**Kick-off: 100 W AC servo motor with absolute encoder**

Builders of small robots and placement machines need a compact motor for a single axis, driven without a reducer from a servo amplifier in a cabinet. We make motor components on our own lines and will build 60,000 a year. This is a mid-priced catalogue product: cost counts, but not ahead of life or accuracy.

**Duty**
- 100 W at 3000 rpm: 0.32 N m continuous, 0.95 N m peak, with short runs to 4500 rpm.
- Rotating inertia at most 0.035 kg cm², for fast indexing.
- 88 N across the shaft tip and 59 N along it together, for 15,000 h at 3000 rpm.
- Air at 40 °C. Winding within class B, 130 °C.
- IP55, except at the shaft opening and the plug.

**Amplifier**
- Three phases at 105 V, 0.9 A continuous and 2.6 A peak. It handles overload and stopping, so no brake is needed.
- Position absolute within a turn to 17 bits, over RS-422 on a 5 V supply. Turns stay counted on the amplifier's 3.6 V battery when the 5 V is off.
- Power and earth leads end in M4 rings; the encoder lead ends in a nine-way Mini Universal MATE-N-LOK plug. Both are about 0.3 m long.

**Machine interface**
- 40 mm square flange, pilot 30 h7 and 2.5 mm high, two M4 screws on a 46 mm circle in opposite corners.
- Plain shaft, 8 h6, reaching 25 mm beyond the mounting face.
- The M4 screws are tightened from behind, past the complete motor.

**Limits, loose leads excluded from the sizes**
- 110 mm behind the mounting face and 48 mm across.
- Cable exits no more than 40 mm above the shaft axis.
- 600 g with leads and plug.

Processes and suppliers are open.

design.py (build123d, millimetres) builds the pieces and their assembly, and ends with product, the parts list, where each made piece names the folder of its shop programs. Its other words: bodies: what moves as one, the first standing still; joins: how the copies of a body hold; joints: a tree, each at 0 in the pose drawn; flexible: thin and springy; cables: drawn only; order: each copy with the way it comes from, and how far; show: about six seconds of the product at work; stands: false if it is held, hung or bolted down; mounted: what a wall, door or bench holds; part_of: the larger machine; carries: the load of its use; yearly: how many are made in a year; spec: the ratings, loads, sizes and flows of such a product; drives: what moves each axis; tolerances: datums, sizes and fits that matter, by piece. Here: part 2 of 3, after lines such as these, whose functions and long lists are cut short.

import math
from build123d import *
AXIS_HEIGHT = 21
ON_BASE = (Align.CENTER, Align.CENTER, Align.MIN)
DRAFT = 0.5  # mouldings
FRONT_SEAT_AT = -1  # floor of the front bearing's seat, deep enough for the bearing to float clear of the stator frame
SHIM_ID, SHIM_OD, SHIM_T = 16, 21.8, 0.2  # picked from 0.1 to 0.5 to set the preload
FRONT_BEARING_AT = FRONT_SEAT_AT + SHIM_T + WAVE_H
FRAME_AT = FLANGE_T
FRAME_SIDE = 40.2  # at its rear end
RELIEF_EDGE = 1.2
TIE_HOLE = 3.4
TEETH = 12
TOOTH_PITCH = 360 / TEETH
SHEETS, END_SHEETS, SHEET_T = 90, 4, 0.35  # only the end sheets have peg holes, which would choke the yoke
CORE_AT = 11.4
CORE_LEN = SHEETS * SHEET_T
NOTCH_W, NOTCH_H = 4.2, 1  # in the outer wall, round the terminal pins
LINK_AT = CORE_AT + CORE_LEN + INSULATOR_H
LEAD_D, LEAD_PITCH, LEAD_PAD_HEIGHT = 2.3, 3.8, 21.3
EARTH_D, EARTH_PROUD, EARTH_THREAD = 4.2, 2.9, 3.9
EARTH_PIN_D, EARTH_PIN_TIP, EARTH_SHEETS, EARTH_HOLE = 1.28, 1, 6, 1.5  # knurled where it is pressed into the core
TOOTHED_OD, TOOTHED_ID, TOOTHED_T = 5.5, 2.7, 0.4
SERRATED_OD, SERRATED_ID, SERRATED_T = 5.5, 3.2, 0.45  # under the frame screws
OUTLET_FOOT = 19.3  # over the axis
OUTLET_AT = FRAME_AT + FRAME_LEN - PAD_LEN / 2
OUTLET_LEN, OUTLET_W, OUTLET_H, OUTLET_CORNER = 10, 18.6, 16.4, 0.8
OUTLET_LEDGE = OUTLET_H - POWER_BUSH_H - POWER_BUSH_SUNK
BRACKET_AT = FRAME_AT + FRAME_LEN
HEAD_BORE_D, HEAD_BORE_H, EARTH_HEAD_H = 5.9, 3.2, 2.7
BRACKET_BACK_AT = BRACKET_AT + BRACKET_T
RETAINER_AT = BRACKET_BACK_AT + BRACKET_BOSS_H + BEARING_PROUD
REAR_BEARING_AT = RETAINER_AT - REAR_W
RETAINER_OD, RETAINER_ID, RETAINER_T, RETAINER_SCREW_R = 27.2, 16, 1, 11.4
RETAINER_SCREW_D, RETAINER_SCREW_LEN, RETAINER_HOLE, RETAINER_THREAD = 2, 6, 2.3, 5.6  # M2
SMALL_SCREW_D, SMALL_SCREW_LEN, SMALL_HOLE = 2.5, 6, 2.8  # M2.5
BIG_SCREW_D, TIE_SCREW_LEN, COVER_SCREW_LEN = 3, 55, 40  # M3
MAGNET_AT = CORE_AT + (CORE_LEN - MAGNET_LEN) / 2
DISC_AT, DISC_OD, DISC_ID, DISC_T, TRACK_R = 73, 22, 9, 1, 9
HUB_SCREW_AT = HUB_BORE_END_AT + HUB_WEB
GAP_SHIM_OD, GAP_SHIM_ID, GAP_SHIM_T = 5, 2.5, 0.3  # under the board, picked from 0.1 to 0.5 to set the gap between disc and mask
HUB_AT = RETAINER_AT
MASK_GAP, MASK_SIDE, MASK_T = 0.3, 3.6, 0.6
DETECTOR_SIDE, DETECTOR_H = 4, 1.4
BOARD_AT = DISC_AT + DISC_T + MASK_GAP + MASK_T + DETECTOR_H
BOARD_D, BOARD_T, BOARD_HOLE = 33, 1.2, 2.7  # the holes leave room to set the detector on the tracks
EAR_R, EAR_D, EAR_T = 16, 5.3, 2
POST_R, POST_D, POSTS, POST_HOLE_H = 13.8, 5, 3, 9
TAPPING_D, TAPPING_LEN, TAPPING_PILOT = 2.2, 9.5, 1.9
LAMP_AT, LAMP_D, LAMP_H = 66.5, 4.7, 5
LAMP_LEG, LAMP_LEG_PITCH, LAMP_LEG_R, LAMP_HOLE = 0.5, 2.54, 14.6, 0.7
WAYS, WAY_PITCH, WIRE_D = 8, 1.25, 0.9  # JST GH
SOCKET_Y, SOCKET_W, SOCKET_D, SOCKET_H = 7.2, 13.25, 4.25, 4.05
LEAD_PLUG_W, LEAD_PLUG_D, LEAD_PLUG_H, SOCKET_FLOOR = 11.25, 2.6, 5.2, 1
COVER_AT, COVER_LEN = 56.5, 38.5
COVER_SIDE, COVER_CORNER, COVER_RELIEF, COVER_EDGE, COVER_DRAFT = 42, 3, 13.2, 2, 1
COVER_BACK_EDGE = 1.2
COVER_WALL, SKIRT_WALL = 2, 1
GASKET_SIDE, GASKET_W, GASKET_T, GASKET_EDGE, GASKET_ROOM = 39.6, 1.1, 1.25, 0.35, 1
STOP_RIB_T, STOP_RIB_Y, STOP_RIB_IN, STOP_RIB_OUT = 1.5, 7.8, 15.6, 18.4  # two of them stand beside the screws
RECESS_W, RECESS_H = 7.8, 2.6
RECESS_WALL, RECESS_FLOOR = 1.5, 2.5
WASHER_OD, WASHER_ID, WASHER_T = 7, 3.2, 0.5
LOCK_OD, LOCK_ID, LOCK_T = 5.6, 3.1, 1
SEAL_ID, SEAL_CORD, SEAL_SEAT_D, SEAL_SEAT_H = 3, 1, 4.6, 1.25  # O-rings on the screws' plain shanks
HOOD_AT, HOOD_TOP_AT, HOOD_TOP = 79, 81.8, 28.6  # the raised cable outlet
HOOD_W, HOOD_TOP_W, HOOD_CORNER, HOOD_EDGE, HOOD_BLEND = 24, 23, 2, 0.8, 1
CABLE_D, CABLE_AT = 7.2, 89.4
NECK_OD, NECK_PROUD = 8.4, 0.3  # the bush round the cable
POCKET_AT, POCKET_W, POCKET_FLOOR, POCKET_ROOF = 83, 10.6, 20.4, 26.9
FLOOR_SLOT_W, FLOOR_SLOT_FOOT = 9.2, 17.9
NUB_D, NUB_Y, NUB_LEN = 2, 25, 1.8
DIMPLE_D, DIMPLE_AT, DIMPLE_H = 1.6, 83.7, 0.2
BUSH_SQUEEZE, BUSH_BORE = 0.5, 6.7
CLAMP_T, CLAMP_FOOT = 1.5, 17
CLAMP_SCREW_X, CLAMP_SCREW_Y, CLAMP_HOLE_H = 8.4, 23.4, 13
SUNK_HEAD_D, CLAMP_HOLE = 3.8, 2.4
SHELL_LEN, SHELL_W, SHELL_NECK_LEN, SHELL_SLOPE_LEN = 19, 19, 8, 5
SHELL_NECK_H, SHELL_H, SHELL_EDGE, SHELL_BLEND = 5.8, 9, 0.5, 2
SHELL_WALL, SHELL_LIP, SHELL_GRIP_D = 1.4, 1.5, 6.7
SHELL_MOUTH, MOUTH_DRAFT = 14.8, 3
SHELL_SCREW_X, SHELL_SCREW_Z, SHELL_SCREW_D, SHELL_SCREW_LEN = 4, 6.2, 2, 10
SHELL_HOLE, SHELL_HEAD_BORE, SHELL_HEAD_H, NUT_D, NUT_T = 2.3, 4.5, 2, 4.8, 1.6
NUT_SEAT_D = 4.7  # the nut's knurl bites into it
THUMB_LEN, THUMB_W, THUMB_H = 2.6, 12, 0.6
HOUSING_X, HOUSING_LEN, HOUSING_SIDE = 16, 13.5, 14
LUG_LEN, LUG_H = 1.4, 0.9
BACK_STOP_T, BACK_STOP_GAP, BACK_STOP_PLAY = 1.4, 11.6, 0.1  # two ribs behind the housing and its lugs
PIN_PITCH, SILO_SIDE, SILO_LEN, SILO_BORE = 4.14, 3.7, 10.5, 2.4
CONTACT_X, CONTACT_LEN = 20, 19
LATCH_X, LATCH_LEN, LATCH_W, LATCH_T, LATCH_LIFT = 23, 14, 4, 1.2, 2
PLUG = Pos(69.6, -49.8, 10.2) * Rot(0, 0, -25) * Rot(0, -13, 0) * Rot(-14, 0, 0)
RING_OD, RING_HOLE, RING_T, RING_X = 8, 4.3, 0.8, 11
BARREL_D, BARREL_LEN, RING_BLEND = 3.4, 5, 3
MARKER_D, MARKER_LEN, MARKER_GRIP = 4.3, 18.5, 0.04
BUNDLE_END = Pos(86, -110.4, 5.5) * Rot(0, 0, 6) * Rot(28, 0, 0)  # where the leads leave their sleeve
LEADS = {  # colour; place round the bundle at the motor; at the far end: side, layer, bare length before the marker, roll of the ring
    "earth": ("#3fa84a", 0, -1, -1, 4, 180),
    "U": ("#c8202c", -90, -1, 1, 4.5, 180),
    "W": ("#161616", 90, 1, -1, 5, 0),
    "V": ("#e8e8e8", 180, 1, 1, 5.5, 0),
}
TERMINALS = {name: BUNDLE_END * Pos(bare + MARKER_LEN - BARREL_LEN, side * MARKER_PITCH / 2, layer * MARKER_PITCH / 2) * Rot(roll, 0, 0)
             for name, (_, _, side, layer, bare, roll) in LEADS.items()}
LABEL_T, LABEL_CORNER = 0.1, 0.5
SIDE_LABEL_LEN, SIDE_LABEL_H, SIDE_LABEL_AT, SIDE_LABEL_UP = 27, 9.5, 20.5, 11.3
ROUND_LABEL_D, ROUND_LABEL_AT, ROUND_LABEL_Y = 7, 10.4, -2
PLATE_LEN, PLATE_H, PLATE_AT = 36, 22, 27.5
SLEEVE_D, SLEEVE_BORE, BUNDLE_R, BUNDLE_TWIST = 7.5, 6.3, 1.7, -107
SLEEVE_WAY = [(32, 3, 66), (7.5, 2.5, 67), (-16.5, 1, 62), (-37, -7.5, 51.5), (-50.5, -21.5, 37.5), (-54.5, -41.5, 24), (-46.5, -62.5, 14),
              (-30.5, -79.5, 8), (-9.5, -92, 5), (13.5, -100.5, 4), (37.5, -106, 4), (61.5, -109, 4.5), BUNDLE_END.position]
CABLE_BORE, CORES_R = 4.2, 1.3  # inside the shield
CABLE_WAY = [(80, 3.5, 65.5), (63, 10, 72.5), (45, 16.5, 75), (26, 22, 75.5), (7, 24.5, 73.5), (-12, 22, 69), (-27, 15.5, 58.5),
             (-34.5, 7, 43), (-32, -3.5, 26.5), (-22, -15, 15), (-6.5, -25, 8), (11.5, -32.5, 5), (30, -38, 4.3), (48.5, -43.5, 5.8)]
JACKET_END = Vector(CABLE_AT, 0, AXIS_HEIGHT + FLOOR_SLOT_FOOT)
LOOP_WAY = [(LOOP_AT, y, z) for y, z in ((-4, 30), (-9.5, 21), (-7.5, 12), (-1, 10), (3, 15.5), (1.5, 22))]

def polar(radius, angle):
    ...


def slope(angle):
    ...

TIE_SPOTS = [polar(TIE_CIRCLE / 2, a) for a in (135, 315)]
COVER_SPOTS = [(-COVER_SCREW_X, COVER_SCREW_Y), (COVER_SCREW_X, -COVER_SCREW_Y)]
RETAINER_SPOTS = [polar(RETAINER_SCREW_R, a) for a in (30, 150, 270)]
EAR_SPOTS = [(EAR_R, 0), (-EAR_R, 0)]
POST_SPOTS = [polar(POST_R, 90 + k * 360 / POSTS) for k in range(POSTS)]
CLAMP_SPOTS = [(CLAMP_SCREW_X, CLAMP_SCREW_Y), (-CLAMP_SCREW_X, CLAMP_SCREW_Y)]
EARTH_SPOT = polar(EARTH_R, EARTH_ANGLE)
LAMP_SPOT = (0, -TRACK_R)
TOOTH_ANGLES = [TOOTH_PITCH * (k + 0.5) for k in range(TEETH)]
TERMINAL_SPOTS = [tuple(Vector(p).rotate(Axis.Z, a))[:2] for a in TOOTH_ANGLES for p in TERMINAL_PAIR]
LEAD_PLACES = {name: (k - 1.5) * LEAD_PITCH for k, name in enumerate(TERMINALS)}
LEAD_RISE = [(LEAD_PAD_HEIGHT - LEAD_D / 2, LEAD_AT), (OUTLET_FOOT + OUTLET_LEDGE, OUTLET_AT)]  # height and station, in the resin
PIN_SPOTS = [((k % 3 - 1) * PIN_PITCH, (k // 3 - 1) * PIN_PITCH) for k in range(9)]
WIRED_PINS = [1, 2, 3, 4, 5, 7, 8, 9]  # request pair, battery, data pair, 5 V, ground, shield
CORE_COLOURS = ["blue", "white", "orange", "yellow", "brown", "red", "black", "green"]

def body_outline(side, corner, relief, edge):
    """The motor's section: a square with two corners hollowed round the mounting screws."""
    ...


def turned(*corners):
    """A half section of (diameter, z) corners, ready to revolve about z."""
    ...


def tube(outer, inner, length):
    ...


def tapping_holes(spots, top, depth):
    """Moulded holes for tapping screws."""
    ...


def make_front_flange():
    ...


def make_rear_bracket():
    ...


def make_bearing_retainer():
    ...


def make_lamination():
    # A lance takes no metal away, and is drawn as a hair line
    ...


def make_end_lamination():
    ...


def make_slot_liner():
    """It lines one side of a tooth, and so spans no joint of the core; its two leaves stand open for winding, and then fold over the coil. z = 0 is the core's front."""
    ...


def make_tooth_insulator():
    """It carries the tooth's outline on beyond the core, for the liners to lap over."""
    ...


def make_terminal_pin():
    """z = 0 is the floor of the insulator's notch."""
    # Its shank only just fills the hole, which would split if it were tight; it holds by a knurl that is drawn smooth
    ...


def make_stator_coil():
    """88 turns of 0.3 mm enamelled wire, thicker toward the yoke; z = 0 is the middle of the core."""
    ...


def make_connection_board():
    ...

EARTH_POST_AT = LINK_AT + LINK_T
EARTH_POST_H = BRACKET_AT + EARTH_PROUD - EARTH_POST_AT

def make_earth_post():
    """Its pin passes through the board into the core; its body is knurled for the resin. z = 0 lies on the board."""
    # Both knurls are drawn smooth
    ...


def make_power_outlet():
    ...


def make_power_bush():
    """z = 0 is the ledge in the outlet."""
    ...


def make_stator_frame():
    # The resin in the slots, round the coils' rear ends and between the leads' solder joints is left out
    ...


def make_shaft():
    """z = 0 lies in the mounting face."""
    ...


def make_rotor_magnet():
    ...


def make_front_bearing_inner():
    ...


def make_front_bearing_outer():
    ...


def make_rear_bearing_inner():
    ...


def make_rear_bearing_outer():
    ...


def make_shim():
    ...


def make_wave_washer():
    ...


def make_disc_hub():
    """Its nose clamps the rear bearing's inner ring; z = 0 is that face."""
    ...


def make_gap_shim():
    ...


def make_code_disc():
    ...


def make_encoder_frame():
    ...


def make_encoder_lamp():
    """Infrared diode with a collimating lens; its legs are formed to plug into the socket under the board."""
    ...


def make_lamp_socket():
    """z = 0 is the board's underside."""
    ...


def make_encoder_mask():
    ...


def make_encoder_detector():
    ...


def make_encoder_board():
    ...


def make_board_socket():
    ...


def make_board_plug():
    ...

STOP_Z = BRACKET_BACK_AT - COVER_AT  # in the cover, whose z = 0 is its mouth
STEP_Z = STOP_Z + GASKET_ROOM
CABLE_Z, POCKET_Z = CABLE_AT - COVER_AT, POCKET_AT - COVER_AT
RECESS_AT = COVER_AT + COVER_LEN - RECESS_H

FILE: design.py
def make_cover_gasket():
    # Drawn free; the cover's ribs let it be squeezed by a fifth
    inset = (COVER_SIDE - GASKET_SIDE) / 2
    with BuildPart() as gasket:
        with BuildSketch():
            add(body_outline(GASKET_SIDE, COVER_CORNER - SKIRT_WALL, COVER_RELIEF - inset, RELIEF_EDGE))
            add(body_outline(GASKET_SIDE - 2 * GASKET_W, COVER_CORNER - SKIRT_WALL - GASKET_W, COVER_RELIEF - inset - GASKET_W, 0.3), mode=Mode.SUBTRACT)
        extrude(amount=GASKET_T)
        fillet(gasket.edges().filter_by(Axis.Z, reverse=True), GASKET_EDGE)
    return gasket.part


def level(y):
    """A sketch plane across the cover at height y; the sketch's y runs along the motor."""
    return Plane(origin=(0, y, 0), x_dir=(-1, 0, 0), z_dir=(0, 1, 0))


def hood_width(y):
    roof = COVER_SIDE / 2 - (HOOD_AT - COVER_AT) * slope(COVER_DRAFT)
    return HOOD_W + (HOOD_TOP_W - HOOD_W) * (y - roof) / (HOOD_TOP - roof)


def cover_skin():
    """The cover's outside, solid."""
    roof = COVER_SIDE / 2 - (HOOD_AT - COVER_AT) * slope(COVER_DRAFT)
    lean = (HOOD_TOP_AT - HOOD_AT) / (HOOD_TOP - roof)
    with BuildPart() as hood:
        for y in (CLAMP_FOOT, HOOD_TOP):
            with BuildSketch(level(y)) as plan:
                front = HOOD_AT - COVER_AT + lean * (y - roof)
                with Locations((0, front)):
                    Rectangle(hood_width(y), COVER_LEN - front, align=(Align.CENTER, Align.MIN))
                fillet(plan.vertices().group_by(Axis.Y)[0], HOOD_CORNER)
        loft(ruled=True)
        fillet([e for e in hood.edges().group_by(Axis.Y)[-1] if e.center().Z < COVER_LEN - 0.1], HOOD_EDGE)
    with BuildPart() as skin:
        extrude(body_outline(COVER_SIDE, COVER_CORNER, COVER_RELIEF, COVER_EDGE), COVER_LEN, taper=COVER_DRAFT)
        fillet(skin.edges().group_by(Axis.Z)[-1], COVER_BACK_EDGE)
        add(hood.part)
        # the blend at the foot of the hood's front
        with BuildSketch(Plane.YZ) as blend:
            foot = HOOD_AT - COVER_AT
            Polygon((roof - 1, foot - 2), (roof + 2 * slope(COVER_DRAFT), foot - 2), (roof, foot), (roof + 2, foot + 2 * lean), (roof - 1, foot + 2), align=None)
            fillet(blend.vertices().sort_by_distance((roof, foot, 0))[0], HOOD_BLEND)
        extrude(amount=HOOD_W / 2 - HOOD_CORNER, both=True)
    return skin.part


def side_slots(width):
    """Round each cover screw, a slot that opens to the side."""
    with BuildSketch() as slots:
        with Locations([(x + math.copysign(width / 2, x), y) for x, y in COVER_SPOTS]):
            SlotCenterToCenter(width, width)
    return slots.sketch


def cover_room():
    """The inside of the cover."""
    floor = COVER_LEN - RECESS_H - RECESS_FLOOR
    with BuildPart() as room:
        extrude(body_outline(COVER_SIDE - 2 * COVER_WALL, 1.5, COVER_RELIEF - COVER_WALL, RELIEF_EDGE), COVER_LEN - COVER_WALL, taper=COVER_DRAFT)
        extrude(Pos(0, 0, floor) * side_slots(RECESS_W + 2 * RECESS_WALL), RECESS_H + RECESS_FLOOR, mode=Mode.SUBTRACT)
        # the skirt that slips over the bracket, with the step that presses the gasket
        extrude(body_outline(COVER_SIDE - 2 * SKIRT_WALL, COVER_CORNER - SKIRT_WALL, COVER_RELIEF - SKIRT_WALL, RELIEF_EDGE), STEP_Z, taper=COVER_DRAFT)
        # four ribs that stop on the bracket
        with BuildSketch(Plane.XY.offset(STOP_Z)):
            with GridLocations(STOP_RIB_IN + STOP_RIB_OUT, 2 * STOP_RIB_Y, 2, 2):
                Rectangle(STOP_RIB_OUT - STOP_RIB_IN, STOP_RIB_T)
        extrude(amount=GASKET_ROOM, mode=Mode.SUBTRACT)
        with BuildSketch(Plane.XY.offset(STEP_Z)):
            with GridLocations(STOP_RIB_IN + COVER_SIDE / 2, 2 * STOP_RIB_Y, 2, 2):
                Rectangle(COVER_SIDE / 2 - STOP_RIB_IN, STOP_RIB_T)
        extrude(amount=COVER_LEN - STEP_Z, taper=-DRAFT, mode=Mode.SUBTRACT)
    return room.part


def cable_slot(width, low, high):
    """A slot for the upright cable, open to the rear and a little wider there."""
    flare = (COVER_LEN - CABLE_Z) * slope(COVER_DRAFT)
    with BuildPart() as slot:
        with BuildSketch(level(low)):
            with Locations((0, CABLE_Z)):
                Circle(width / 2)
            Polygon((-width / 2, CABLE_Z), (width / 2, CABLE_Z), (width / 2 + flare, COVER_LEN), (-width / 2 - flare, COVER_LEN), align=None)
        extrude(amount=high - low)
    return slot.part


def bush_pocket():
    with BuildPart() as pocket:
        with BuildSketch(Plane.XY.offset(COVER_LEN)):
            with Locations((0, (POCKET_FLOOR + POCKET_ROOF) / 2)):
                RectangleRounded(POCKET_W, POCKET_ROOF - POCKET_FLOOR, 1)
        extrude(amount=POCKET_Z - COVER_LEN, taper=DRAFT)
    return pocket.part


def cover_hollows():
    """What opens to the rear: the screws' recesses and holes, and the bush's pocket with its slots."""
    with BuildPart() as hollows:
        extrude(Pos(0, 0, COVER_LEN - RECESS_H) * side_slots(RECESS_W), RECESS_H)
        with Locations([(x, y, COVER_LEN - RECESS_H - RECESS_FLOOR) for x, y in COVER_SPOTS]):
            Cylinder(TIE_HOLE / 2, RECESS_FLOOR, align=ON_BASE)
        with Locations([(x, y, COVER_LEN - RECESS_H - SEAL_SEAT_H) for x, y in COVER_SPOTS]):
            Cylinder(SEAL_SEAT_D / 2, SEAL_SEAT_H, align=ON_BASE)
        add(bush_pocket())
        add(cable_slot(NECK_OD, POCKET_ROOF - 1, HOOD_TOP))
        add(cable_slot(FLOOR_SLOT_W, FLOOR_SLOT_FOOT, POCKET_FLOOR + 1))
        with Locations((0, NUB_Y, HOOD_AT - COVER_AT)):
            Cylinder(NUB_D / 2, POCKET_AT - HOOD_AT, align=ON_BASE)
        add(tapping_holes(CLAMP_SPOTS, COVER_LEN, CLAMP_HOLE_H))
    return hollows.part


def make_encoder_cover():
    with BuildPart() as cover:
        add(cover_skin())
        add(cover_room(), mode=Mode.SUBTRACT)
        add(cover_hollows(), mode=Mode.SUBTRACT)
        with BuildSketch(level(HOOD_TOP)):
            with Locations((0, DIMPLE_AT - COVER_AT)):
                Circle(DIMPLE_D / 2)
        extrude(amount=-DIMPLE_H, mode=Mode.SUBTRACT)
    return cover.part


def make_cable_bush():
    """z = 0 is the cover's back, which the bush stands proud of until the clamp squeezes it; y = 0 is the pocket's floor."""
    cable, front = CABLE_Z - COVER_LEN, POCKET_Z - COVER_LEN
    high = POCKET_ROOF - POCKET_FLOOR
    with BuildPart() as bush:
        with BuildSketch(Plane.XY.offset(front)):
            RectangleRounded(POCKET_W, high, 1, align=(Align.CENTER, Align.MIN))
        extrude(amount=BUSH_SQUEEZE - front)
        with BuildSketch(level(high)):
            with Locations((0, cable)):
                Circle(NECK_OD / 2)
        extrude(amount=HOOD_TOP + NECK_PROUD - POCKET_ROOF)
        with BuildSketch(level(0)):  # the foot that fills the slot in the pocket's floor
            with Locations((0, cable)):
                Circle(FLOOR_SLOT_W / 2)
                Rectangle(FLOOR_SLOT_W, BUSH_SQUEEZE - cable, align=(Align.CENTER, Align.MIN))
        extrude(amount=FLOOR_SLOT_FOOT - POCKET_FLOOR)
        with BuildSketch(Plane.XY.offset(front)):  # the nub that plugs the hole in the hood's front
            with Locations((0, NUB_Y - POCKET_FLOOR)):
                Circle(NUB_D / 2)
        extrude(amount=-NUB_LEN)
        with BuildSketch(level(0)):
            with Locations((0, cable)):
                Circle(BUSH_BORE / 2)
        extrude(amount=2 * high, both=True, mode=Mode.SUBTRACT)
    return bush.part


def make_cable_clamp():
    """The plate that shuts the hood; z = 0 is the cover's back, y = 0 the plate's foot."""
    high, cable = HOOD_TOP - CLAMP_FOOT, CABLE_Z - COVER_LEN
    with BuildPart() as clamp:
        with BuildSketch() as plate:
            Polygon((-hood_width(CLAMP_FOOT) / 2, 0), (hood_width(CLAMP_FOOT) / 2, 0), (HOOD_TOP_W / 2, high), (-HOOD_TOP_W / 2, high), align=None)
            fillet(plate.vertices(), HOOD_EDGE)
        extrude(amount=CLAMP_T)
        # the tongue that fills the slot behind the bush's neck
        with BuildSketch(level(high)):
            with Locations((0, cable / 2 + 1.25)):
                Rectangle(NECK_OD - 0.1, -cable - 2.5)
            with Locations((0, cable)):
                Circle(NECK_OD / 2, mode=Mode.SUBTRACT)
        extrude(amount=POCKET_ROOF - HOOD_TOP)
        with Locations([(x, y - CLAMP_FOOT, CLAMP_T) for x, y in CLAMP_SPOTS]):
            CounterSinkHole(CLAMP_HOLE / 2, SUNK_HEAD_D / 2, counter_sink_angle=90)
    return clamp.part


# ---------------------------------------------------------------- pigtail ends and labels

def shell_profile(inset, start, end):
    """The side view of a shell half, or of the room in it."""
    knee = SHELL_NECK_LEN + inset / 3
    with BuildSketch() as profile:
        Polygon((start, 0), (end, 0), (end, SHELL_H - inset), (knee + SHELL_SLOPE_LEN, SHELL_H - inset), (knee, SHELL_NECK_H - inset), (start, SHELL_NECK_H - inset), align=None)
        fillet([v for v in profile.vertices() if start + 0.1 < v.X < end - 0.1], SHELL_BLEND)
    return profile.sketch


def make_plug_shell():
    """One of two like halves, which meet at y = 0."""
    with BuildPart() as shell:
        with BuildSketch(level(0)):
            RectangleRounded(SHELL_LEN, SHELL_W, SHELL_EDGE * 1.5, align=(Align.MAX, Align.CENTER))
        extrude(amount=SHELL_H, taper=DRAFT)
        extrude(shell_profile(0, -1, SHELL_LEN + 1), SHELL_W, both=True, mode=Mode.INTERSECT)
        back = shell.faces().filter_by(lambda face: face.normal_at().Y > 0.5)
        fillet([e for e in back.edges() if back.edges().count(e) == 1], SHELL_EDGE)
        # the room for the wires and for the housing's lugs
        with BuildPart(mode=Mode.SUBTRACT):
            with BuildSketch(level(0)):
                with Locations((-SHELL_NECK_LEN + 0.5, 0)):
                    Rectangle(SHELL_LEN - SHELL_LIP - SHELL_NECK_LEN + 0.5, SHELL_W - 2 * SHELL_WALL, align=(Align.MAX, Align.CENTER))
            extrude(amount=SHELL_H, taper=DRAFT)
            extrude(shell_profile(SHELL_H - HOUSING_SIDE / 2, 0, SHELL_LEN), SHELL_W, both=True, mode=Mode.INTERSECT)
            # the ribs that take the push of plugging in
            with BuildSketch(level(HOUSING_SIDE / 2)):
                with Locations([(BACK_STOP_PLAY - HOUSING_X, side * (BACK_STOP_GAP + SHELL_W) / 2) for side in (1, -1)]):
                    Rectangle(BACK_STOP_T, SHELL_W, align=(Align.MIN, Align.CENTER))
            extrude(amount=-HOUSING_SIDE / 2, taper=DRAFT, mode=Mode.SUBTRACT)
        with BuildSketch(Plane.YZ.offset(HOUSING_X)):
            Trapezoid(SHELL_MOUTH, HOUSING_SIDE / 2, 90 - MOUTH_DRAFT, rotation=-90, align=(Align.CENTER, Align.MIN))
        extrude(amount=SHELL_LEN, mode=Mode.SUBTRACT)
        with BuildSketch(Plane.YZ):
            Circle(SHELL_GRIP_D / 2)
        extrude(amount=SHELL_NECK_LEN, mode=Mode.SUBTRACT)
        with BuildSketch(level(SHELL_H)):
            with Locations((-SHELL_LEN, 0)):
                Rectangle(2 * THUMB_LEN, THUMB_W)
        extrude(amount=-THUMB_H, mode=Mode.SUBTRACT)
        # one screw's head and the other screw's nut lie in each half
        with Locations(level(SHELL_NECK_H)):
            with Locations((-SHELL_SCREW_X, -SHELL_SCREW_Z)):
                CounterBoreHole(SHELL_HOLE / 2, SHELL_HEAD_BORE / 2, SHELL_HEAD_H)
            with Locations((-SHELL_SCREW_X, SHELL_SCREW_Z)):
                CounterBoreHole(SHELL_HOLE / 2, NUT_SEAT_D / 2, NUT_T)
    return shell.part


def make_plug_housing():
    with BuildPart() as housing:
        with BuildSketch(Plane.YZ):
            RectangleRounded(HOUSING_SIDE, HOUSING_SIDE, SHELL_EDGE)
        extrude(amount=HOUSING_LEN)
        with BuildSketch(Plane.YZ):
            Rectangle(HOUSING_SIDE - 4, HOUSING_SIDE + 2 * LUG_H)
        extrude(amount=LUG_LEN)
        with BuildSketch(Plane.YZ.offset(HOUSING_LEN)):
            with Locations(PIN_SPOTS):
                RectangleRounded(SILO_SIDE, SILO_SIDE, SHELL_EDGE)
        extrude(amount=SILO_LEN)
        with BuildSketch(Plane.YZ):
            with Locations(PIN_SPOTS):
                Circle(SILO_BORE / 2)
        extrude(amount=HOUSING_LEN + SILO_LEN, mode=Mode.SUBTRACT)
        # the latch: a lever on a short stem, with a hook at its tip
        tail, under = LATCH_X - HOUSING_X, HOUSING_SIDE / 2 + LATCH_LIFT
        tip = tail + LATCH_LEN
        with BuildSketch():
            Polygon((tail, under), (tip - 2, under), (tip - 2, under - 1), (tip, under + LATCH_T / 2), (tip, under + LATCH_T), (tail, under + LATCH_T), align=None)
            with Locations((HOUSING_LEN, HOUSING_SIDE / 2)):
                Rectangle(LATCH_T, LATCH_LIFT, align=(Align.MAX, Align.MIN))
        extrude(amount=LATCH_W / 2, both=True)
    return housing.part


def make_plug_contact():
    with BuildPart() as contact:
        with BuildSketch(Plane.YZ):
            Circle(SILO_BORE / 2)
        extrude(amount=CONTACT_LEN / 3)
        with BuildSketch(Plane.YZ):
            Circle(0.5)
        extrude(amount=CONTACT_LEN)
    return contact.part


def make_ring_terminal():
    """x = 0 is the mouth of the barrel."""
    with BuildPart() as terminal:
        with BuildSketch(Plane.YZ):
            Circle(BARREL_D / 2)
            Circle(BARREL_D / 2 - RING_T, mode=Mode.SUBTRACT)
        extrude(amount=BARREL_LEN)
        with BuildSketch(Plane.XY.offset(0.1 - BARREL_D / 2)) as tongue:
            with Locations((RING_X, 0)):
                Circle(RING_OD / 2)
                Rectangle(RING_X - BARREL_LEN, BARREL_D, align=(Align.MAX, Align.CENTER))
            fillet(tongue.vertices().group_by(Axis.X)[1], RING_BLEND)
            with Locations((RING_X, 0)):
                Circle(RING_HOLE / 2, mode=Mode.SUBTRACT)
        extrude(amount=RING_T)
    return terminal.part


def make_marker_tube():
    """x = 0 is the end toward the ring."""
    with BuildPart() as marker:
        with BuildSketch(Plane.YZ):
            Circle(MARKER_D / 2)
            Circle((BARREL_D - MARKER_GRIP) / 2, mode=Mode.SUBTRACT)
        extrude(amount=-MARKER_LEN)
    return marker.part


def sleeve_path():
    with BuildLine() as path:
        Spline(SLEEVE_WAY)
    return path.wire()


def cable_path():
    """Straight through the bush, free in a long bow, and straight again in the plug's shell."""
    top = Vector(CABLE_AT, 0, AXIS_HEIGHT + HOOD_TOP + NECK_PROUD)
    grip = (PLUG * Pos(SHELL_NECK_LEN, 0, 0)).position
    with BuildLine() as path:
        Line(JACKET_END, top)
        Spline(top, *CABLE_WAY, PLUG.position, tangents=[(0, 0, 1), (grip - PLUG.position).normalized()], tangent_scalars=(1, 1))
        Line(PLUG.position, grip)
    return path.wire()


def hose(path, start, outer, inner):
    """A tube along a path; its origin is the path's start."""
    with BuildPart() as skin:
        for run in (Pos(-start) * path).edges():
            with BuildSketch(Plane(origin=run @ 0, z_dir=run % 0)):
                Circle(outer / 2)
                Circle(inner / 2, mode=Mode.SUBTRACT)
            sweep(path=run)
    return skin.part


def make_braided_sleeve():
    return hose(sleeve_path(), Vector(SLEEVE_WAY[0]), SLEEVE_D, SLEEVE_BORE)


def make_encoder_cable():
    return hose(cable_path(), JACKET_END, CABLE_D, CABLE_BORE)


def label(length, height):
    with BuildPart() as film:
        with BuildSketch():
            RectangleRounded(length, height, LABEL_CORNER)
        extrude(amount=LABEL_T)
    return film.part


def make_side_label():
    return label(SIDE_LABEL_LEN, SIDE_LABEL_H)


def make_rating_plate():
    return label(PLATE_LEN, PLATE_H)


def make_round_label():
    with BuildPart() as film:
        Cylinder(ROUND_LABEL_D / 2, LABEL_T, align=ON_BASE)
    return film.part


# ---------------------------------------------------------------- fasteners

def shank(d, length, point):
    """The section of a screw's shank, with its tip."""
    return [(d, 0), (d, point - length), (d - 2 * point if point < d / 2 else 0.4, -length), (0, -length)]


def cross_recess(top, size):
    with BuildPart() as recess:
        with BuildSketch(Plane.XY.offset(top)):
            Rectangle(size, size / 4)
            Rectangle(size / 4, size)
        extrude(amount=-size / 3)
    return recess.part


def pan_screw(d, length, head_d, head_h, point):
    with BuildPart() as screw:
        revolve(turned((0, head_h), (head_d, head_h), (head_d, 0), *shank(d, length, point)), Axis.Z)
        fillet(screw.edges().sort_by(Axis.Z)[-1], head_h / 2)
        add(cross_recess(head_h, head_d / 2), mode=Mode.SUBTRACT)
    return screw.part


def make_small_screw():
    return pan_screw(SMALL_SCREW_D, SMALL_SCREW_LEN, 5, 2.1, 0.3)


def make_cover_screw():
    return pan_screw(BIG_SCREW_D, COVER_SCREW_LEN, 5.6, 2.4, 0.35)


def make_shell_screw():
    return pan_screw(SHELL_SCREW_D, SHELL_SCREW_LEN, 4, 1.6, 0.25)


def make_retainer_screw():
    return pan_screw(RETAINER_SCREW_D, RETAINER_SCREW_LEN, 4, 1.6, 0.25)


def make_board_screw():
    return pan_screw(TAPPING_D, TAPPING_LEN, 4.2, 1.8, 1.75)


def make_clamp_screw():
    """Countersunk; z = 0 is the top of the head."""
    with BuildPart() as screw:
        revolve(turned((0, 0), (SUNK_HEAD_D, 0), (TAPPING_D, (TAPPING_D - SUNK_HEAD_D) / 2), *shank(TAPPING_D, TAPPING_LEN, 0.4)[1:]), Axis.Z)
        add(cross_recess(0, SUNK_HEAD_D / 2), mode=Mode.SUBTRACT)
    return screw.part


def make_frame_screw():
    with BuildPart() as screw:
        revolve(turned((0, 3), (5, 3), (5.5, 2.7), (5.5, 0), *shank(BIG_SCREW_D, TIE_SCREW_LEN, 0.35)), Axis.Z)
        with BuildSketch(Plane.XY.offset(3)):
            RegularPolygon(1.25, 6, major_radius=False)
        extrude(amount=-1.65, mode=Mode.SUBTRACT)
    return screw.part


def make_cover_washer():
    return tube(WASHER_OD, WASHER_ID, WASHER_T)


def make_toothed_washer():
    """Pressed flat."""
    with BuildPart() as washer:
        add(tube(TOOTHED_OD, TOOTHED_ID, TOOTHED_T))
        with PolarLocations(TOOTHED_OD / 2, 9):
            Box(1.4, 0.3, TOOTHED_T, align=ON_BASE, mode=Mode.SUBTRACT)
    return washer.part


def make_serrated_washer():
    # Pressed flat, and drawn without the ribs on its faces
    return tube(SERRATED_OD, SERRATED_ID, SERRATED_T)


def make_screw_seal():
    with BuildPart() as seal:
        Torus((SEAL_ID + SEAL_CORD) / 2, SEAL_CORD / 2)
    return seal.part

def make_lock_washer():
    with BuildPart() as washer:
        add(tube(LOCK_OD, LOCK_ID, LOCK_T))
        with Locations(Location((LOCK_OD / 2, 0, LOCK_T / 2), (30, 0, 0))):
            Box(LOCK_OD / 2, 0.2, 4 * LOCK_T, mode=Mode.SUBTRACT)
    return washer.part


def make_shell_nut():
    return tube(NUT_D, SHELL_SCREW_D, NUT_T)


# ---------------------------------------------------------------- places

def at(station, x=0, y=0):
    """The place of a piece that lies along the motor's axis."""
    return Location(Plane(origin=(station, x, AXIS_HEIGHT + y), x_dir=(0, 1, 0), z_dir=(1, 0, 0)))


def on_frame(turn, station, aside):
    """A place on a drafted face of the stator frame; turn is 0 on top, 90 on the near side."""
    return Pos(BRACKET_AT, 0, AXIS_HEIGHT) * Rot(turn, 0, 0) * Pos(0, 0, FRAME_SIDE / 2) * Rot(0, -DRAFT, 0) * Pos(station - BRACKET_AT, aside, 0)


OUTLET = Pos(OUTLET_AT, 0, AXIS_HEIGHT + OUTLET_FOOT)
CORE_MIDDLE = CORE_AT + CORE_LEN / 2
COVER_BACK_AT = COVER_AT + COVER_LEN
SHELLS = [PLUG * Rot(turn, 0, 0) for turn in (0, 180)]


def spot(place, x, y, z):
    return [round(v, 2) for v in (place * Pos(x, y, z)).position]


def heading(place, x, y, z):
    return [round(v, 3) for v in (place * Pos(x, y, z)).position - place.position]


def strand(path, radius, clock, twist, steps=24):
    """Points and directions of one wire in a bundle that follows the path; clock is its angle round the bundle, from -y at the start."""
    aside = Vector(0, -1, 0)
    for k in range(steps + 1):
        ahead = path % (k / steps)
        aside = (aside - ahead * aside.dot(ahead)).normalized()
        across, up = polar(radius, clock + twist * k / steps)
        yield path @ (k / steps) + aside * across + ahead.cross(aside) * up, ahead


def wire(d, colour, way):
    return {"d": d, "finish": f"{colour} plastic", "through": [["stator", [round(v, 2) for v in p], [round(v, 3) for v in to]] for p, to in way]}


def power_lead(name):
    """From its pad on the connection board, through bush and sleeve, into its ring terminal."""
    colour, clock, *_ = LEADS[name]
    foot, ledge = (Vector(station, LEAD_PLACES[name], AXIS_HEIGHT + z) for z, station in LEAD_RISE)
    lean = (ledge - foot).normalized()
    rise = [(foot + lean * LEAD_D / 2, lean), (ledge, (0, 0, 1)), (ledge + (0, 0, OUTLET_H - OUTLET_LEDGE), (0, 0, 1))]
    end = [(spot(TERMINALS[name], x, 0, 0), heading(TERMINALS[name], 1, 0, 0)) for x in (BARREL_LEN - MARKER_LEN, 0)]
    return wire(LEAD_D, colour, [*rise, *strand(sleeve_path(), BUNDLE_R, clock, BUNDLE_TWIST), *end])


def encoder_core(k):
    """From its way in the board's plug, round the loop and through the jacket, to its contact."""
    way, clock = (k - (WAYS - 1) / 2) * WAY_PITCH, (-1) ** k * (k // 2 + 0.5) * 360 / WAYS
    plug = at(BOARD_AT + BOARD_T + SOCKET_FLOOR + LEAD_PLUG_H)
    inward = Edge.make_spline([JACKET_END, *map(Vector, LOOP_WAY)], tangents=[Vector(0, 0, -1), Vector(0, 0, 1)])
    loop = [(p, -to) for p, to in strand(inward, CORES_R, -clock, 0, 8)][:0:-1]
    end = [(spot(PLUG, x, *PIN_SPOTS[WIRED_PINS[k] - 1]), heading(PLUG, 1, 0, 0)) for x in (HOUSING_X, CONTACT_X)]
    return wire(WIRE_D, CORE_COLOURS[k], [(spot(plug, way, SOCKET_Y, 0), (1, 0, 0)), *loop, *strand(cable_path(), CORES_R, clock, 0), *end])


if __name__ == "__main__":
    lamination, end_lamination, liner, insulator = make_lamination(), make_end_lamination(), make_slot_liner(), make_tooth_insulator()
    coil, terminal_pin, serrated_washer, retainer_screw, gap_shim = make_stator_coil(), make_terminal_pin(), make_serrated_washer(), make_retainer_screw(), make_gap_shim()
    small_screw, frame_screw, board_screw, clamp_screw = make_small_screw(), make_frame_screw(), make_board_screw(), make_clamp_screw()
    cover_screw, cover_washer, lock_washer, screw_seal = make_cover_screw(), make_cover_washer(), make_lock_washer(), make_screw_seal()
    shell, shell_screw, shell_nut, contact = make_plug_shell(), make_shell_screw(), make_shell_nut(), make_plug_contact()
    terminal, marker = make_ring_terminal(), make_marker_tube()
    assembly = Compound(children=[
        at(0) * make_front_flange(),  # Front flange-1
        at(FRAME_AT) * make_stator_frame(),  # Stator frame-1
        *[at(CORE_AT + k * SHEET_T) * lamination for k in range(END_SHEETS, SHEETS - END_SHEETS)],  # Stator lamination
        *[at(CORE_AT + k * SHEET_T) * end_lamination for k in (*range(END_SHEETS), *range(SHEETS - END_SHEETS, SHEETS))],  # End lamination
        *[at(CORE_AT) * Rot(0, 0, k * TOOTH_PITCH) * liner for k in range(TEETH)],  # Slot liner
        *[at(CORE_AT + CORE_LEN) * Rot(0, 0, k * TOOTH_PITCH) * Rot(180, 0, 0) * liner for k in range(TEETH)],  # Slot liner
        *[at(CORE_AT) * Rot(0, 0, a) * Rot(180, 0, 0) * insulator for a in TOOTH_ANGLES],  # Tooth insulator
        *[at(CORE_AT + CORE_LEN) * Rot(0, 0, a) * insulator for a in TOOTH_ANGLES],  # Tooth insulator
        *[at(CORE_MIDDLE) * Rot(0, 0, a) * coil for a in TOOTH_ANGLES],  # Stator coil
        *[at(LINK_AT - NOTCH_H, *p) * terminal_pin for p in TERMINAL_SPOTS],  # Terminal pin
        at(LINK_AT) * make_connection_board(),  # Connection board-1
        at(EARTH_POST_AT, *EARTH_SPOT) * make_earth_post(),  # Earth post-1
        OUTLET * make_power_outlet(),  # Power outlet-1
        OUTLET * Pos(0, 0, OUTLET_LEDGE) * make_power_bush(),  # Power bush-1
        at(BRACKET_AT) * make_rear_bracket(),  # Rear bracket-1
        *[at(BRACKET_BACK_AT - HEAD_BORE_H, *p) * serrated_washer for p in TIE_SPOTS],  # Serrated washer
        *[at(BRACKET_BACK_AT - HEAD_BORE_H + SERRATED_T, *p) * frame_screw for p in TIE_SPOTS],  # Frame screw, thread lock
        at(BRACKET_BACK_AT - EARTH_HEAD_H, *EARTH_SPOT) * make_toothed_washer(),  # Toothed washer-1
        at(BRACKET_BACK_AT - EARTH_HEAD_H + TOOTHED_T, *EARTH_SPOT) * small_screw,  # Earth screw-1
        at(0) * make_shaft(),  # Rotor shaft-1
        at(MAGNET_AT) * make_rotor_magnet(),  # Rotor magnet-1
        at(FRONT_SEAT_AT) * make_shim(),  # Shim-1
        at(FRONT_SEAT_AT + SHIM_T) * make_wave_washer(),  # Wave washer-1
        at(FRONT_BEARING_AT) * make_front_bearing_inner(),  # Front bearing inner ring-1
        at(FRONT_BEARING_AT) * make_front_bearing_outer(),  # Front bearing outer ring-1
        at(REAR_BEARING_AT) * make_rear_bearing_inner(),  # Rear bearing inner ring-1
        at(REAR_BEARING_AT) * make_rear_bearing_outer(),  # Rear bearing outer ring-1
        at(RETAINER_AT) * make_bearing_retainer(),  # Bearing retainer-1
        *[at(RETAINER_AT + RETAINER_T, *p) * retainer_screw for p in RETAINER_SPOTS],  # Retainer screw, thread lock
        at(BRACKET_BACK_AT) * make_encoder_frame(),  # Encoder frame-1
        *[at(BRACKET_BACK_AT + EAR_T, *p) * small_screw for p in EAR_SPOTS],  # Small screw, thread lock
        at(LAMP_AT, *LAMP_SPOT) * make_encoder_lamp(),  # Encoder lamp-1
        at(HUB_AT) * make_disc_hub(),  # Disc hub-1
        at(DISC_AT) * make_code_disc(),  # Encoder disc-1
        at(HUB_SCREW_AT) * small_screw,  # Small screw, thread lock-3
        at(DISC_AT + DISC_T + MASK_GAP, *LAMP_SPOT) * make_encoder_mask(),  # Encoder mask-1
        at(BOARD_AT - DETECTOR_H, *LAMP_SPOT) * make_encoder_detector(),  # Encoder detector-1
        at(BOARD_AT, 0, -LAMP_LEG_R) * make_lamp_socket(),  # Lamp socket-1
        *[at(BOARD_AT - GAP_SHIM_T, *p) * gap_shim for p in POST_SPOTS],  # Gap shim
        at(BOARD_AT) * make_encoder_board(),  # Encoder board-1
        *[at(BOARD_AT + BOARD_T, *p) * board_screw for p in POST_SPOTS],  # Board screw
        at(BOARD_AT + BOARD_T, 0, SOCKET_Y) * make_board_socket(),  # Board socket-1
        at(BOARD_AT + BOARD_T + SOCKET_FLOOR, 0, SOCKET_Y) * make_board_plug(),  # Board plug-1
        at(BRACKET_BACK_AT) * make_cover_gasket(),  # Cover gasket-1
        at(COVER_AT) * make_encoder_cover(),  # Encoder cover-1
        *[at(RECESS_AT - SEAL_SEAT_H / 2, *p) * screw_seal for p in COVER_SPOTS],  # Screw seal
        *[at(RECESS_AT, *p) * cover_washer for p in COVER_SPOTS],  # Cover washer
        *[at(RECESS_AT + WASHER_T, *p) * lock_washer for p in COVER_SPOTS],  # Lock washer
        *[at(RECESS_AT + WASHER_T + LOCK_T, *p) * cover_screw for p in COVER_SPOTS],  # Cover screw
        at(COVER_BACK_AT, 0, POCKET_FLOOR) * make_cable_bush(),  # Cable bush-1
        at(COVER_BACK_AT, 0, CLAMP_FOOT) * make_cable_clamp(),  # Cable clamp-1
        *[at(COVER_BACK_AT + CLAMP_T, *p) * clamp_screw for p in CLAMP_SPOTS],  # Clamp screw
        Pos(JACKET_END) * make_encoder_cable(),  # Encoder cable-1
        Pos(SLEEVE_WAY[0]) * make_braided_sleeve(),  # Braided sleeve-1
        PLUG * Pos(HOUSING_X, 0, 0) * make_plug_housing(),  # Plug housing-1
        *[PLUG * Pos(CONTACT_X, *PIN_SPOTS[pin - 1]) * contact for pin in WIRED_PINS],  # Plug contact
        *[half * shell for half in SHELLS],  # Plug shell
        *[half * Pos(SHELL_SCREW_X, SHELL_NECK_H - SHELL_HEAD_H, -SHELL_SCREW_Z) * Rot(-90, 0, 0) * shell_screw for half in SHELLS],  # Shell screw
        *[half * Pos(SHELL_SCREW_X, SHELL_NECK_H - NUT_T, SHELL_SCREW_Z) * Rot(-90, 0, 0) * shell_nut for half in SHELLS],  # Shell nut
        *[place * terminal for place in TERMINALS.values()],  # Ring terminal
        *[place * Pos(BARREL_LEN, 0, 0) * marker for place in TERMINALS.values()],  # Marker tube
        on_frame(90, SIDE_LABEL_AT, SIDE_LABEL_UP) * make_side_label(),  # Side label-1
        on_frame(0, ROUND_LABEL_AT, ROUND_LABEL_Y) * make_round_label(),  # Round label-1
        on_frame(-90, PLATE_AT, 0) * make_rating_plate(),  # Rating plate-1
    ])


def copies(name, last, first=1):
    return [f"{name}-{k}" for k in range(first, last + 1)]


def put(names, way=None, travel=0, **more):
    names = [names] if isinstance(names, str) else names
    return {"put": names, **({"from": way, "travel": travel} if way else {}), **more}


FRONT, REAR, UP = [-1, 0, 0], [1, 0, 0], [0, 0, 1]
SHEET_NAMES = [*copies("End lamination", END_SHEETS), *copies("Stator lamination", SHEETS - 2 * END_SHEETS), *copies("End lamination", 2 * END_SHEETS, END_SHEETS + 1)]
LINERS, COILS, TERMINAL_PINS = copies("Slot liner", 2 * TEETH), copies("Stator coil", TEETH), copies("Terminal pin", 2 * TEETH)
FRONT_INSULATORS, REAR_INSULATORS = copies("Tooth insulator", TEETH), copies("Tooth insulator", 2 * TEETH, TEETH + 1)
SMALL_SCREWS, CONTACTS = copies("Small screw, thread lock", 3), copies("Plug contact", len(WIRED_PINS))
RINGS, MARKERS = copies("Ring terminal", 4), copies("Marker tube", 4)

product = {
    "name": "AC servo motor, 100 W, with absolute encoder",
    "yearly": 60000,
    "pieces": {
        "Front flange": {"folder": "front_flange", "material": "aluminium A380", "finish": "aluminium"},
        "Rear bracket": {"folder": "rear_bracket", "material": "aluminium A380", "finish": "#141414 paint"},
        # At the rated 0.9 A the winding loses 17 W cold. In air of 40 C, on its mounting plate, it settles near 113 C; in a plain phenolic of 0.35 W/mK it would reach 151 C.
        "Stator frame": {"folder": "stator_frame", "material": "bakelite", "finish": "#232323 plastic"},
        "Stator lamination": {"folder": "stator_lamination", "material": "electrical steel M270-35A", "finish": "steel"},
        "End lamination": {"folder": "end_lamination", "material": "electrical steel M270-35A", "finish": "steel"},
        "Slot liner": {"folder": "slot_liner", "material": "PET", "finish": "white plastic"},
        "Tooth insulator": {"folder": "tooth_insulator", "material": "PBT-GF30 V0", "finish": "#e6e0cc plastic"},
        "Connection board": {"folder": "connection_board", "material": "FR4", "finish": "green plastic"},
        "Earth post": {"folder": "earth_post", "material": "brass C360", "finish": "tin",
                       "threads": [{"male": False, "d": SMALL_SCREW_D, "pitch": 0.45, "from": [0, 0, EARTH_POST_H], "to": [0, 0, EARTH_POST_H - EARTH_THREAD]}]},
        "Power outlet": {"folder": "power_outlet", "material": "PBT-GF30 V0", "finish": "#1c1c1c plastic"},
        "Power bush": {"folder": "power_bush", "material": "rubber NBR", "finish": "black rubber"},
        "Rotor shaft": {"folder": "rotor_shaft", "material": "steel C45", "finish": "bright steel"},
        "Bearing retainer": {"folder": "bearing_retainer", "material": "steel DC01", "finish": "zinc steel"},
        "Disc hub": {"folder": "disc_hub", "material": "aluminium 6061-T6", "finish": "aluminium"},
        "Encoder frame": {"folder": "encoder_frame", "material": "PPS-GF40", "finish": "#4a4036 plastic"},
        "Encoder board": {"folder": "encoder_board", "material": "FR4", "finish": "green plastic"},
        "Cover gasket": {"folder": "cover_gasket", "material": "rubber NBR", "finish": "black rubber"},
        "Encoder cover": {"folder": "encoder_cover", "material": "PBT-GF30 V0", "finish": "#1c1c1e plastic"},
        "Cable bush": {"folder": "cable_bush", "material": "rubber NBR", "finish": "black rubber"},
        "Cable clamp": {"folder": "cable_clamp", "material": "PBT-GF30 V0", "finish": "#1c1c1e plastic"},
        "Plug shell": {"folder": "plug_shell", "material": "PA6 V0", "finish": "#222224 plastic"},
        "Side label": {"folder": "side_label", "material": "PET", "finish": "#d8d8d4 plastic"},
        "Round label": {"folder": "round_label", "material": "PET", "finish": "white plastic"},
        "Rating plate": {"folder": "rating_plate", "material": "PET", "finish": "#d8d8d4 plastic"},
        # the wire is bought on reels; a coil is wound from it in place and drawn as a solid
        "Stator coil": {"bought": "enamelled copper wire 0.3 mm, class F, 88 turns", "material": "copper", "finish": "copper", "grams": 4.7},
        "Terminal pin": {"bought": "tinned bobbin terminal pin 0.6 x 4, knurled", "material": "phosphor bronze", "finish": "tin", "grams": 0.01},
        "Rotor magnet": {"bought": "radially oriented NdFeB ring magnet N42SH, 18 x 13.5 x 32, 10 poles skewed 6 degrees", "material": "neodymium magnet", "finish": "nickel", "grams": 27},
        # The front bearing is ordered with C3 clearance: its inner ring is pressed on, and runs warmer than the flange
        "Front bearing inner ring": {"bought": "BEARING 6900", "order_as": "6900 ZZ C3"},
        "Front bearing outer ring": {"bought": "BEARING 6900", "order_as": "6900 ZZ C3"},
        # The rear one has the narrow clearance class MC4, which outlasts its press fit and leaves the encoder's gap little end play
        "Rear bearing inner ring": {"bought": "BEARING 626", "order_as": "626 ZZ MC4"},
        "Rear bearing outer ring": {"bought": "BEARING 626", "order_as": "626 ZZ MC4"},
        "Shim": {"bought": "shim ring DIN 988 16 x 22 x 0.2", "material": "spring steel", "finish": "bright steel", "grams": 0.27},
        "Gap shim": {"bought": "shim ring 2.5 x 5 x 0.3", "material": "spring steel", "finish": "bright steel", "grams": 0.03},
        "Wave washer": {"bought": "wave spring washer for bearing 608, 21.6 x 17.8 x 0.3, 20 N at 1.2", "material": "spring steel", "finish": "bright steel", "grams": 0.28, "flexible": True},
        "Encoder disc": {"bought": "optical encoder disc 22 x 9 x 1, chrome on glass, three nonius tracks, 17 bit", "material": "glass", "finish": "clear", "grams": 0.8},
        "Encoder mask": {"bought": "encoder reticle 3.6 x 3.6, chrome on glass", "material": "glass", "finish": "clear", "grams": 0.02},
        "Encoder detector": {"bought": "photodiode array with amplifiers, three tracks, optical QFN 4 x 4", "material": "epoxy", "finish": "black plastic", "grams": 0.05},
        "Encoder lamp": {"bought": "infrared LED 850 nm 20 mA with collimating lens, 4.7 mm", "material": "epoxy", "finish": "nickel", "grams": 0.3},
        "Lamp socket": {"bought": "turned-pin socket strip 1x2, 2.54 mm pitch, 4.2 mm high", "material": "PBT", "finish": "black plastic", "grams": 0.15},
        "Board socket": {"bought": "JST GH socket BM08B-GHS-TBT, 8 ways", "material": "PA9T", "finish": "#e6e0cc plastic", "grams": 0.3},
        "Board plug": {"bought": "JST GH plug GHR-08V-S with crimp contacts", "material": "PBT", "finish": "white plastic", "grams": 0.2},
        "Encoder cable": {"bought": "shielded cable, 4 pairs AWG 26, 7.2 mm, 310 long", "material": "soft PVC", "finish": "#1c1c1e rubber", "grams": 21, "flexible": True},
        "Braided sleeve": {"bought": "varnished glass-fibre braided sleeve, 6.3 mm bore, 295 long", "material": "glass fabric", "finish": "#141412 rubber", "grams": 7.5, "flexible": True},
        "Plug housing": {"bought": "Mini Universal MATE-N-LOK plug housing 1-172169-9, 9 ways", "material": "PA66", "finish": "#222224 plastic", "grams": 3.4},
        "Plug contact": {"bought": "Mini Universal MATE-N-LOK crimp pin, AWG 26-22", "material": "brass", "finish": "tin", "grams": 0.15},
        "Ring terminal": {"bought": "bare crimp ring terminal R1.25-4, M4", "material": "copper, tinned", "finish": "tin", "grams": 0.6},
        "Marker tube": {"bought": "wire marker tube 3.4 mm", "material": "PVC", "finish": "white plastic", "grams": 0.13},
        "Frame screw, thread lock": {"bought": "ISO4762 M3x55"},
        "Small screw, thread lock": {"bought": "ISO7045 M2.5x6"},
        "Retainer screw, thread lock": {"bought": "ISO7045 M2x6"},
        "Serrated washer": {"bought": "serrated conical safety washer M3, 3.2 x 5.5 x 0.45", "material": "spring steel", "finish": "zinc steel", "grams": 0.05},
        "Earth screw": {"bought": "ISO7045 M2.5x6"},
        "Toothed washer": {"bought": "serrated lock washer DIN 6798 A 2.7", "material": "zinc steel", "finish": "zinc steel", "grams": 0.05},
        "Board screw": {"bought": "TAPPING 2.2x9.5"},
        "Cover screw": {"bought": "pan head screw M3 x 40 with full shank, head 5.6 x 2.4, thread 25 long", "material": "zinc steel", "finish": "zinc steel", "grams": 2.2,
                        "threads": [{"male": True, "d": BIG_SCREW_D, "pitch": 0.5, "from": [0, 0, 25 - COVER_SCREW_LEN], "to": [0, 0, -COVER_SCREW_LEN]}]},
        "Screw seal": {"bought": "ORING 3x1"},
        "Cover washer": {"bought": "ISO7089 M3"},
        "Lock washer": {"bought": "spring lock washer M3, DIN 7980, square section, 3.1 x 5.6 x 1", "material": "zinc steel", "finish": "zinc steel", "grams": 0.1},
        "Clamp screw": {"bought": "countersunk tapping screw ISO 7050 2.2 x 9.5", "material": "zinc steel", "finish": "zinc steel", "grams": 0.22,
                        "threads": [{"male": True, "d": TAPPING_D, "pitch": -0.8, "from": [0, 0, -0.8], "to": [0, 0, -TAPPING_LEN]}]},
        "Shell screw": {"bought": "ISO7045 M2x10"},
        "Shell nut": {"bought": "round knurled nut M2, 4.8 x 1.6", "material": "zinc steel", "finish": "zinc steel", "grams": 0.18,
                      "threads": [{"male": False, "d": SHELL_SCREW_D, "pitch": 0.4, "from": [0, 0, 0], "to": [0, 0, NUT_T]}]},
    },
    "bodies": {
        "stator": ["Front flange-1"],
        "rotor": ["Rotor shaft-1", "Rotor magnet-1", "Front bearing inner ring-1", "Rear bearing inner ring-1", "Disc hub-1", "Encoder disc-1", SMALL_SCREWS[2]],
    },
    "joins": [
        *[[a, b, "weld"] for a, b in zip(SHEET_NAMES, SHEET_NAMES[1:])],  # laser seams along the four grooves, and after winding down the joint that shuts the ring
        *[[coil, held, "tie"] for names in (FRONT_INSULATORS, REAR_INSULATORS) for coil, held in zip(COILS, names)],  # the taut winding holds them on the tooth
        *[[name, sheet, "press"] for names, sheet in ((FRONT_INSULATORS, SHEET_NAMES[0]), (REAR_INSULATORS, SHEET_NAMES[-1])) for name in names],
        *[[pin, names[k // 2], how] for names, how in ((REAR_INSULATORS, "press"), (COILS, "solder")) for k, pin in enumerate(TERMINAL_PINS)],
        *[[name, "Connection board-1", "solder"] for name in (*TERMINAL_PINS, "Earth post-1")],
        *[["Earth post-1", name, "press"] for name in SHEET_NAMES[-EARTH_SHEETS:]],
        *[["Stator frame-1", name, "overmould"] for name in (*SHEET_NAMES, *LINERS, *FRONT_INSULATORS, *REAR_INSULATORS, *COILS, *TERMINAL_PINS, "Connection board-1", "Earth post-1", "Power outlet-1", "Power bush-1")],
        ["Power bush-1", "Power outlet-1", "snap"],
        # liquid flange sealant over both end faces of the frame, all round the screw holes and down into the registers
        *[[name, "Stator frame-1", "glue"] for name in ("Front flange-1", "Rear bracket-1")],
        # low-volatile addition-cure silicone adhesive, cured at 120 C in a fixture that holds the ring's outside true to the journals within 0.02
        ["Rotor magnet-1", "Rotor shaft-1", "glue"],
        ["Front bearing inner ring-1", "Rotor shaft-1", "press"],
        ["Rear bearing inner ring-1", "Rotor shaft-1", "press"],
        ["Encoder disc-1", "Disc hub-1", "glue"],
        ["Encoder lamp-1", "Encoder frame-1", "glue"],
        ["Encoder mask-1", "Encoder detector-1", "glue"],
        *[[name, "Encoder board-1", "solder"] for name in ("Encoder detector-1", "Lamp socket-1", "Board socket-1")],
        ["Board plug-1", "Board socket-1", "snap"],
        *[["Encoder cable-1", name, "clamp"] for name in copies("Plug shell", 2)],
        *[[name, "Plug housing-1", "press"] for name in CONTACTS],  # each is caught by its two lances
        *[[f"Shell nut-{k}", f"Plug shell-{k}", "press"] for k in (1, 2)],
        *[[marker, ring, "press"] for marker, ring in zip(MARKERS, RINGS)],
        *[[name, "Stator frame-1", "glue"] for name in ("Side label-1", "Round label-1", "Rating plate-1")],
    ],
    "joints": [{"name": "shaft", "type": "hinge", "on": "stator", "moves": "rotor", "at": [0, 0, AXIS_HEIGHT], "axis": [1, 0, 0]}],
    "drives": [{"joint": "shaft", "by": [COILS[0], "Rotor magnet-1"], "rated": 0.32, "peak": 0.95, "speed": 27000, "brake": False}],
    # Supply, all from the servo amplifier in its cabinet:
    #   power stage, 3 x 105 V, 0.9 A rated and 2.6 A peak: U red, V white, W black (AWG 19) to the connection board and the twelve coils
    #   protective earth: green-yellow to the connection board and the earth post, which joins the core and the rear bracket;
    #     from the bracket's bare counterbores through serrated washers and both frame screws to the flange
    #   5 V, 60 mA: plug pins 7 and 8 to the encoder board, which feeds lamp and detector from its 3.3 V regulator
    #   battery, 3.6 V: pin 3, keeps the count of turns while the 5 V are off; a supercapacitor on the board bridges its change
    #   RS-422 request pair: pins 1 and 2; data pair: pins 4 and 5; shield: pin 9
    # There is no brake, fan, fuse or stop button: the amplifier limits the current, trips on overload, cuts the drive and shorts the windings.
    # Each lead is soldered into the connection board and crimped in its ring terminal, each core crimped at both ends; they only end there
    "cables": [*[power_lead(name) for name in LEADS], *[encoder_core(k) for k in range(WAYS)]],
    "order": [
        {"group": "wound stator", "steps": [
            put(SHEET_NAMES[0]),
            *[put(name, REAR, 5) for name in SHEET_NAMES[1:]],
            # The welded stack is opened flat on its hinges, insulated, wound, shut on a mandrel and welded; these steps show it shut
            put(FRONT_INSULATORS, FRONT, 10),
            put(REAR_INSULATORS, REAR, 10),
            put(TERMINAL_PINS, REAR, 5),
            put(LINERS[:TEETH], REAR, 40),
            put(LINERS[TEETH:], REAR, 40),
            *[put(name, in_place="wound") for name in COILS],  # by pairs, the second against the first; the winder wraps each end round its pin
            put("Connection board-1", REAR, 10),
            put("Earth post-1", REAR, 15),
            put("Power outlet-1", UP, 15),
            put("Power bush-1", UP, 15),
            put("Stator frame-1", FRONT, 50),  # it is not slid on, but moulded round all this and its leads, then faced and bored
        ]},
        put("@wound stator"),
        {"group": "rotor", "steps": [
            put("Rotor shaft-1"),
            put("Rotor magnet-1", FRONT, 75),
            put(["Front bearing inner ring-1", "Front bearing outer ring-1"], FRONT, 35),
        ]},
        {"group": "bracket", "steps": [
            put("Rear bracket-1"),
            put(["Rear bearing inner ring-1", "Rear bearing outer ring-1"], REAR, 10),  # pushed by its outer ring
            put("Bearing retainer-1", REAR, 5),
            put(copies("Retainer screw, thread lock", len(RETAINER_SPOTS)), REAR, 10),
        ]},
        put("@bracket", REAR, 20),
        put("Toothed washer-1", REAR, 10),
        put("Earth screw-1", REAR, 15),
        # The rotor runs in between two centres, one of them through the rear bearing, whose inner ring a sleeve backs while the journal is pressed in
        put("@rotor", FRONT, 75),
        {"group": "flange", "steps": [put("Front flange-1"), put("Shim-1", REAR, 10), put("Wave washer-1", REAR, 10)]},
        put("@flange", FRONT, 35),  # it lies seat upward, in a nest that sets its sides flush with the frame's
        put(copies("Serrated washer", 2), REAR, 10),
        put(copies("Frame screw, thread lock", 2), REAR, 65),
        put("Encoder frame-1", REAR, 15),
        put(SMALL_SCREWS[:2], REAR, 25),
        put("Encoder lamp-1", REAR, 15),
        put("Disc hub-1", REAR, 25),
        put(SMALL_SCREWS[2], REAR, 15),
        put("Encoder disc-1", REAR, 10),  # centred on the running shaft
        put(copies("Gap shim", POSTS), REAR, 5),  # picked after gauging the disc from the posts; the board lifts off the lamp's legs to change them
        {"group": "board", "steps": [put("Encoder board-1"), put("Board socket-1", REAR, 5), put(["Encoder detector-1", "Lamp socket-1"], FRONT, 5), put("Encoder mask-1", FRONT, 5)]},
        put("@board", REAR, 10),
        put(copies("Board screw", POSTS), REAR, 15),
        put("Cover gasket-1", REAR, 30),
        # The lead is made up with its bush and the board's plug; that plug goes end first through the slot of the loose cover, before the bush is laid in
        {"group": "cover", "steps": [
            put("Encoder cover-1"),
            put("Cable bush-1", REAR, 20),
            put("Encoder cable-1", in_place="threaded"),
            put("Cable clamp-1", REAR, 10),
            put(copies("Clamp screw", 2), REAR, 10),
        ]},
        put("Board plug-1", REAR, 10),  # while the cover hangs beside the motor on the loop of its cores
        put("@cover", REAR, 35),
        put(copies("Screw seal", 2), REAR, 5),
        put(copies("Cover washer", 2), REAR, 5),
        put(copies("Lock washer", 2), REAR, 5),
        put(copies("Cover screw", 2), REAR, 45),
        {"group": "plug", "steps": [put("Plug housing-1"), put(CONTACTS, heading(PLUG, -1, 0, 0), 25)]},
        put("@plug", heading(PLUG, 1, 0, 0), 30),
        *[put(f"Plug shell-{k + 1}", heading(half, 0, 1, 0), 12) for k, half in enumerate(SHELLS)],
        *[put(f"Shell {part}-{k + 1}", heading(half, 0, 1, 0), 12) for part in ("nut", "screw") for k, half in enumerate(SHELLS)],
        put("Braided sleeve-1", in_place="threaded"),
        *[{"group": f"{name} terminal", "steps": [put(ring), put(marker, heading(TERMINALS[name], -1, 0, 0), 10)]} for name, ring, marker in zip(LEADS, RINGS, MARKERS)],
        *[put(f"@{name} terminal", heading(BUNDLE_END, 0, 0, 1), 20) for name in ("W", "earth", "V", "U")],
        put("Side label-1", [0, -1, 0], 5),
        put("Round label-1", UP, 5),
        put("Rating plate-1", [0, 1, 0], 5),
    ],
    "show": [
        {"move": {"shaft": 90}, "seconds": 0.6},
        {"move": {"shaft": 360}, "seconds": 1},
        {"move": {"shaft": 2160}, "seconds": 2.5, "steady": True},
        {"move": {"shaft": 0}, "seconds": 2},
    ],
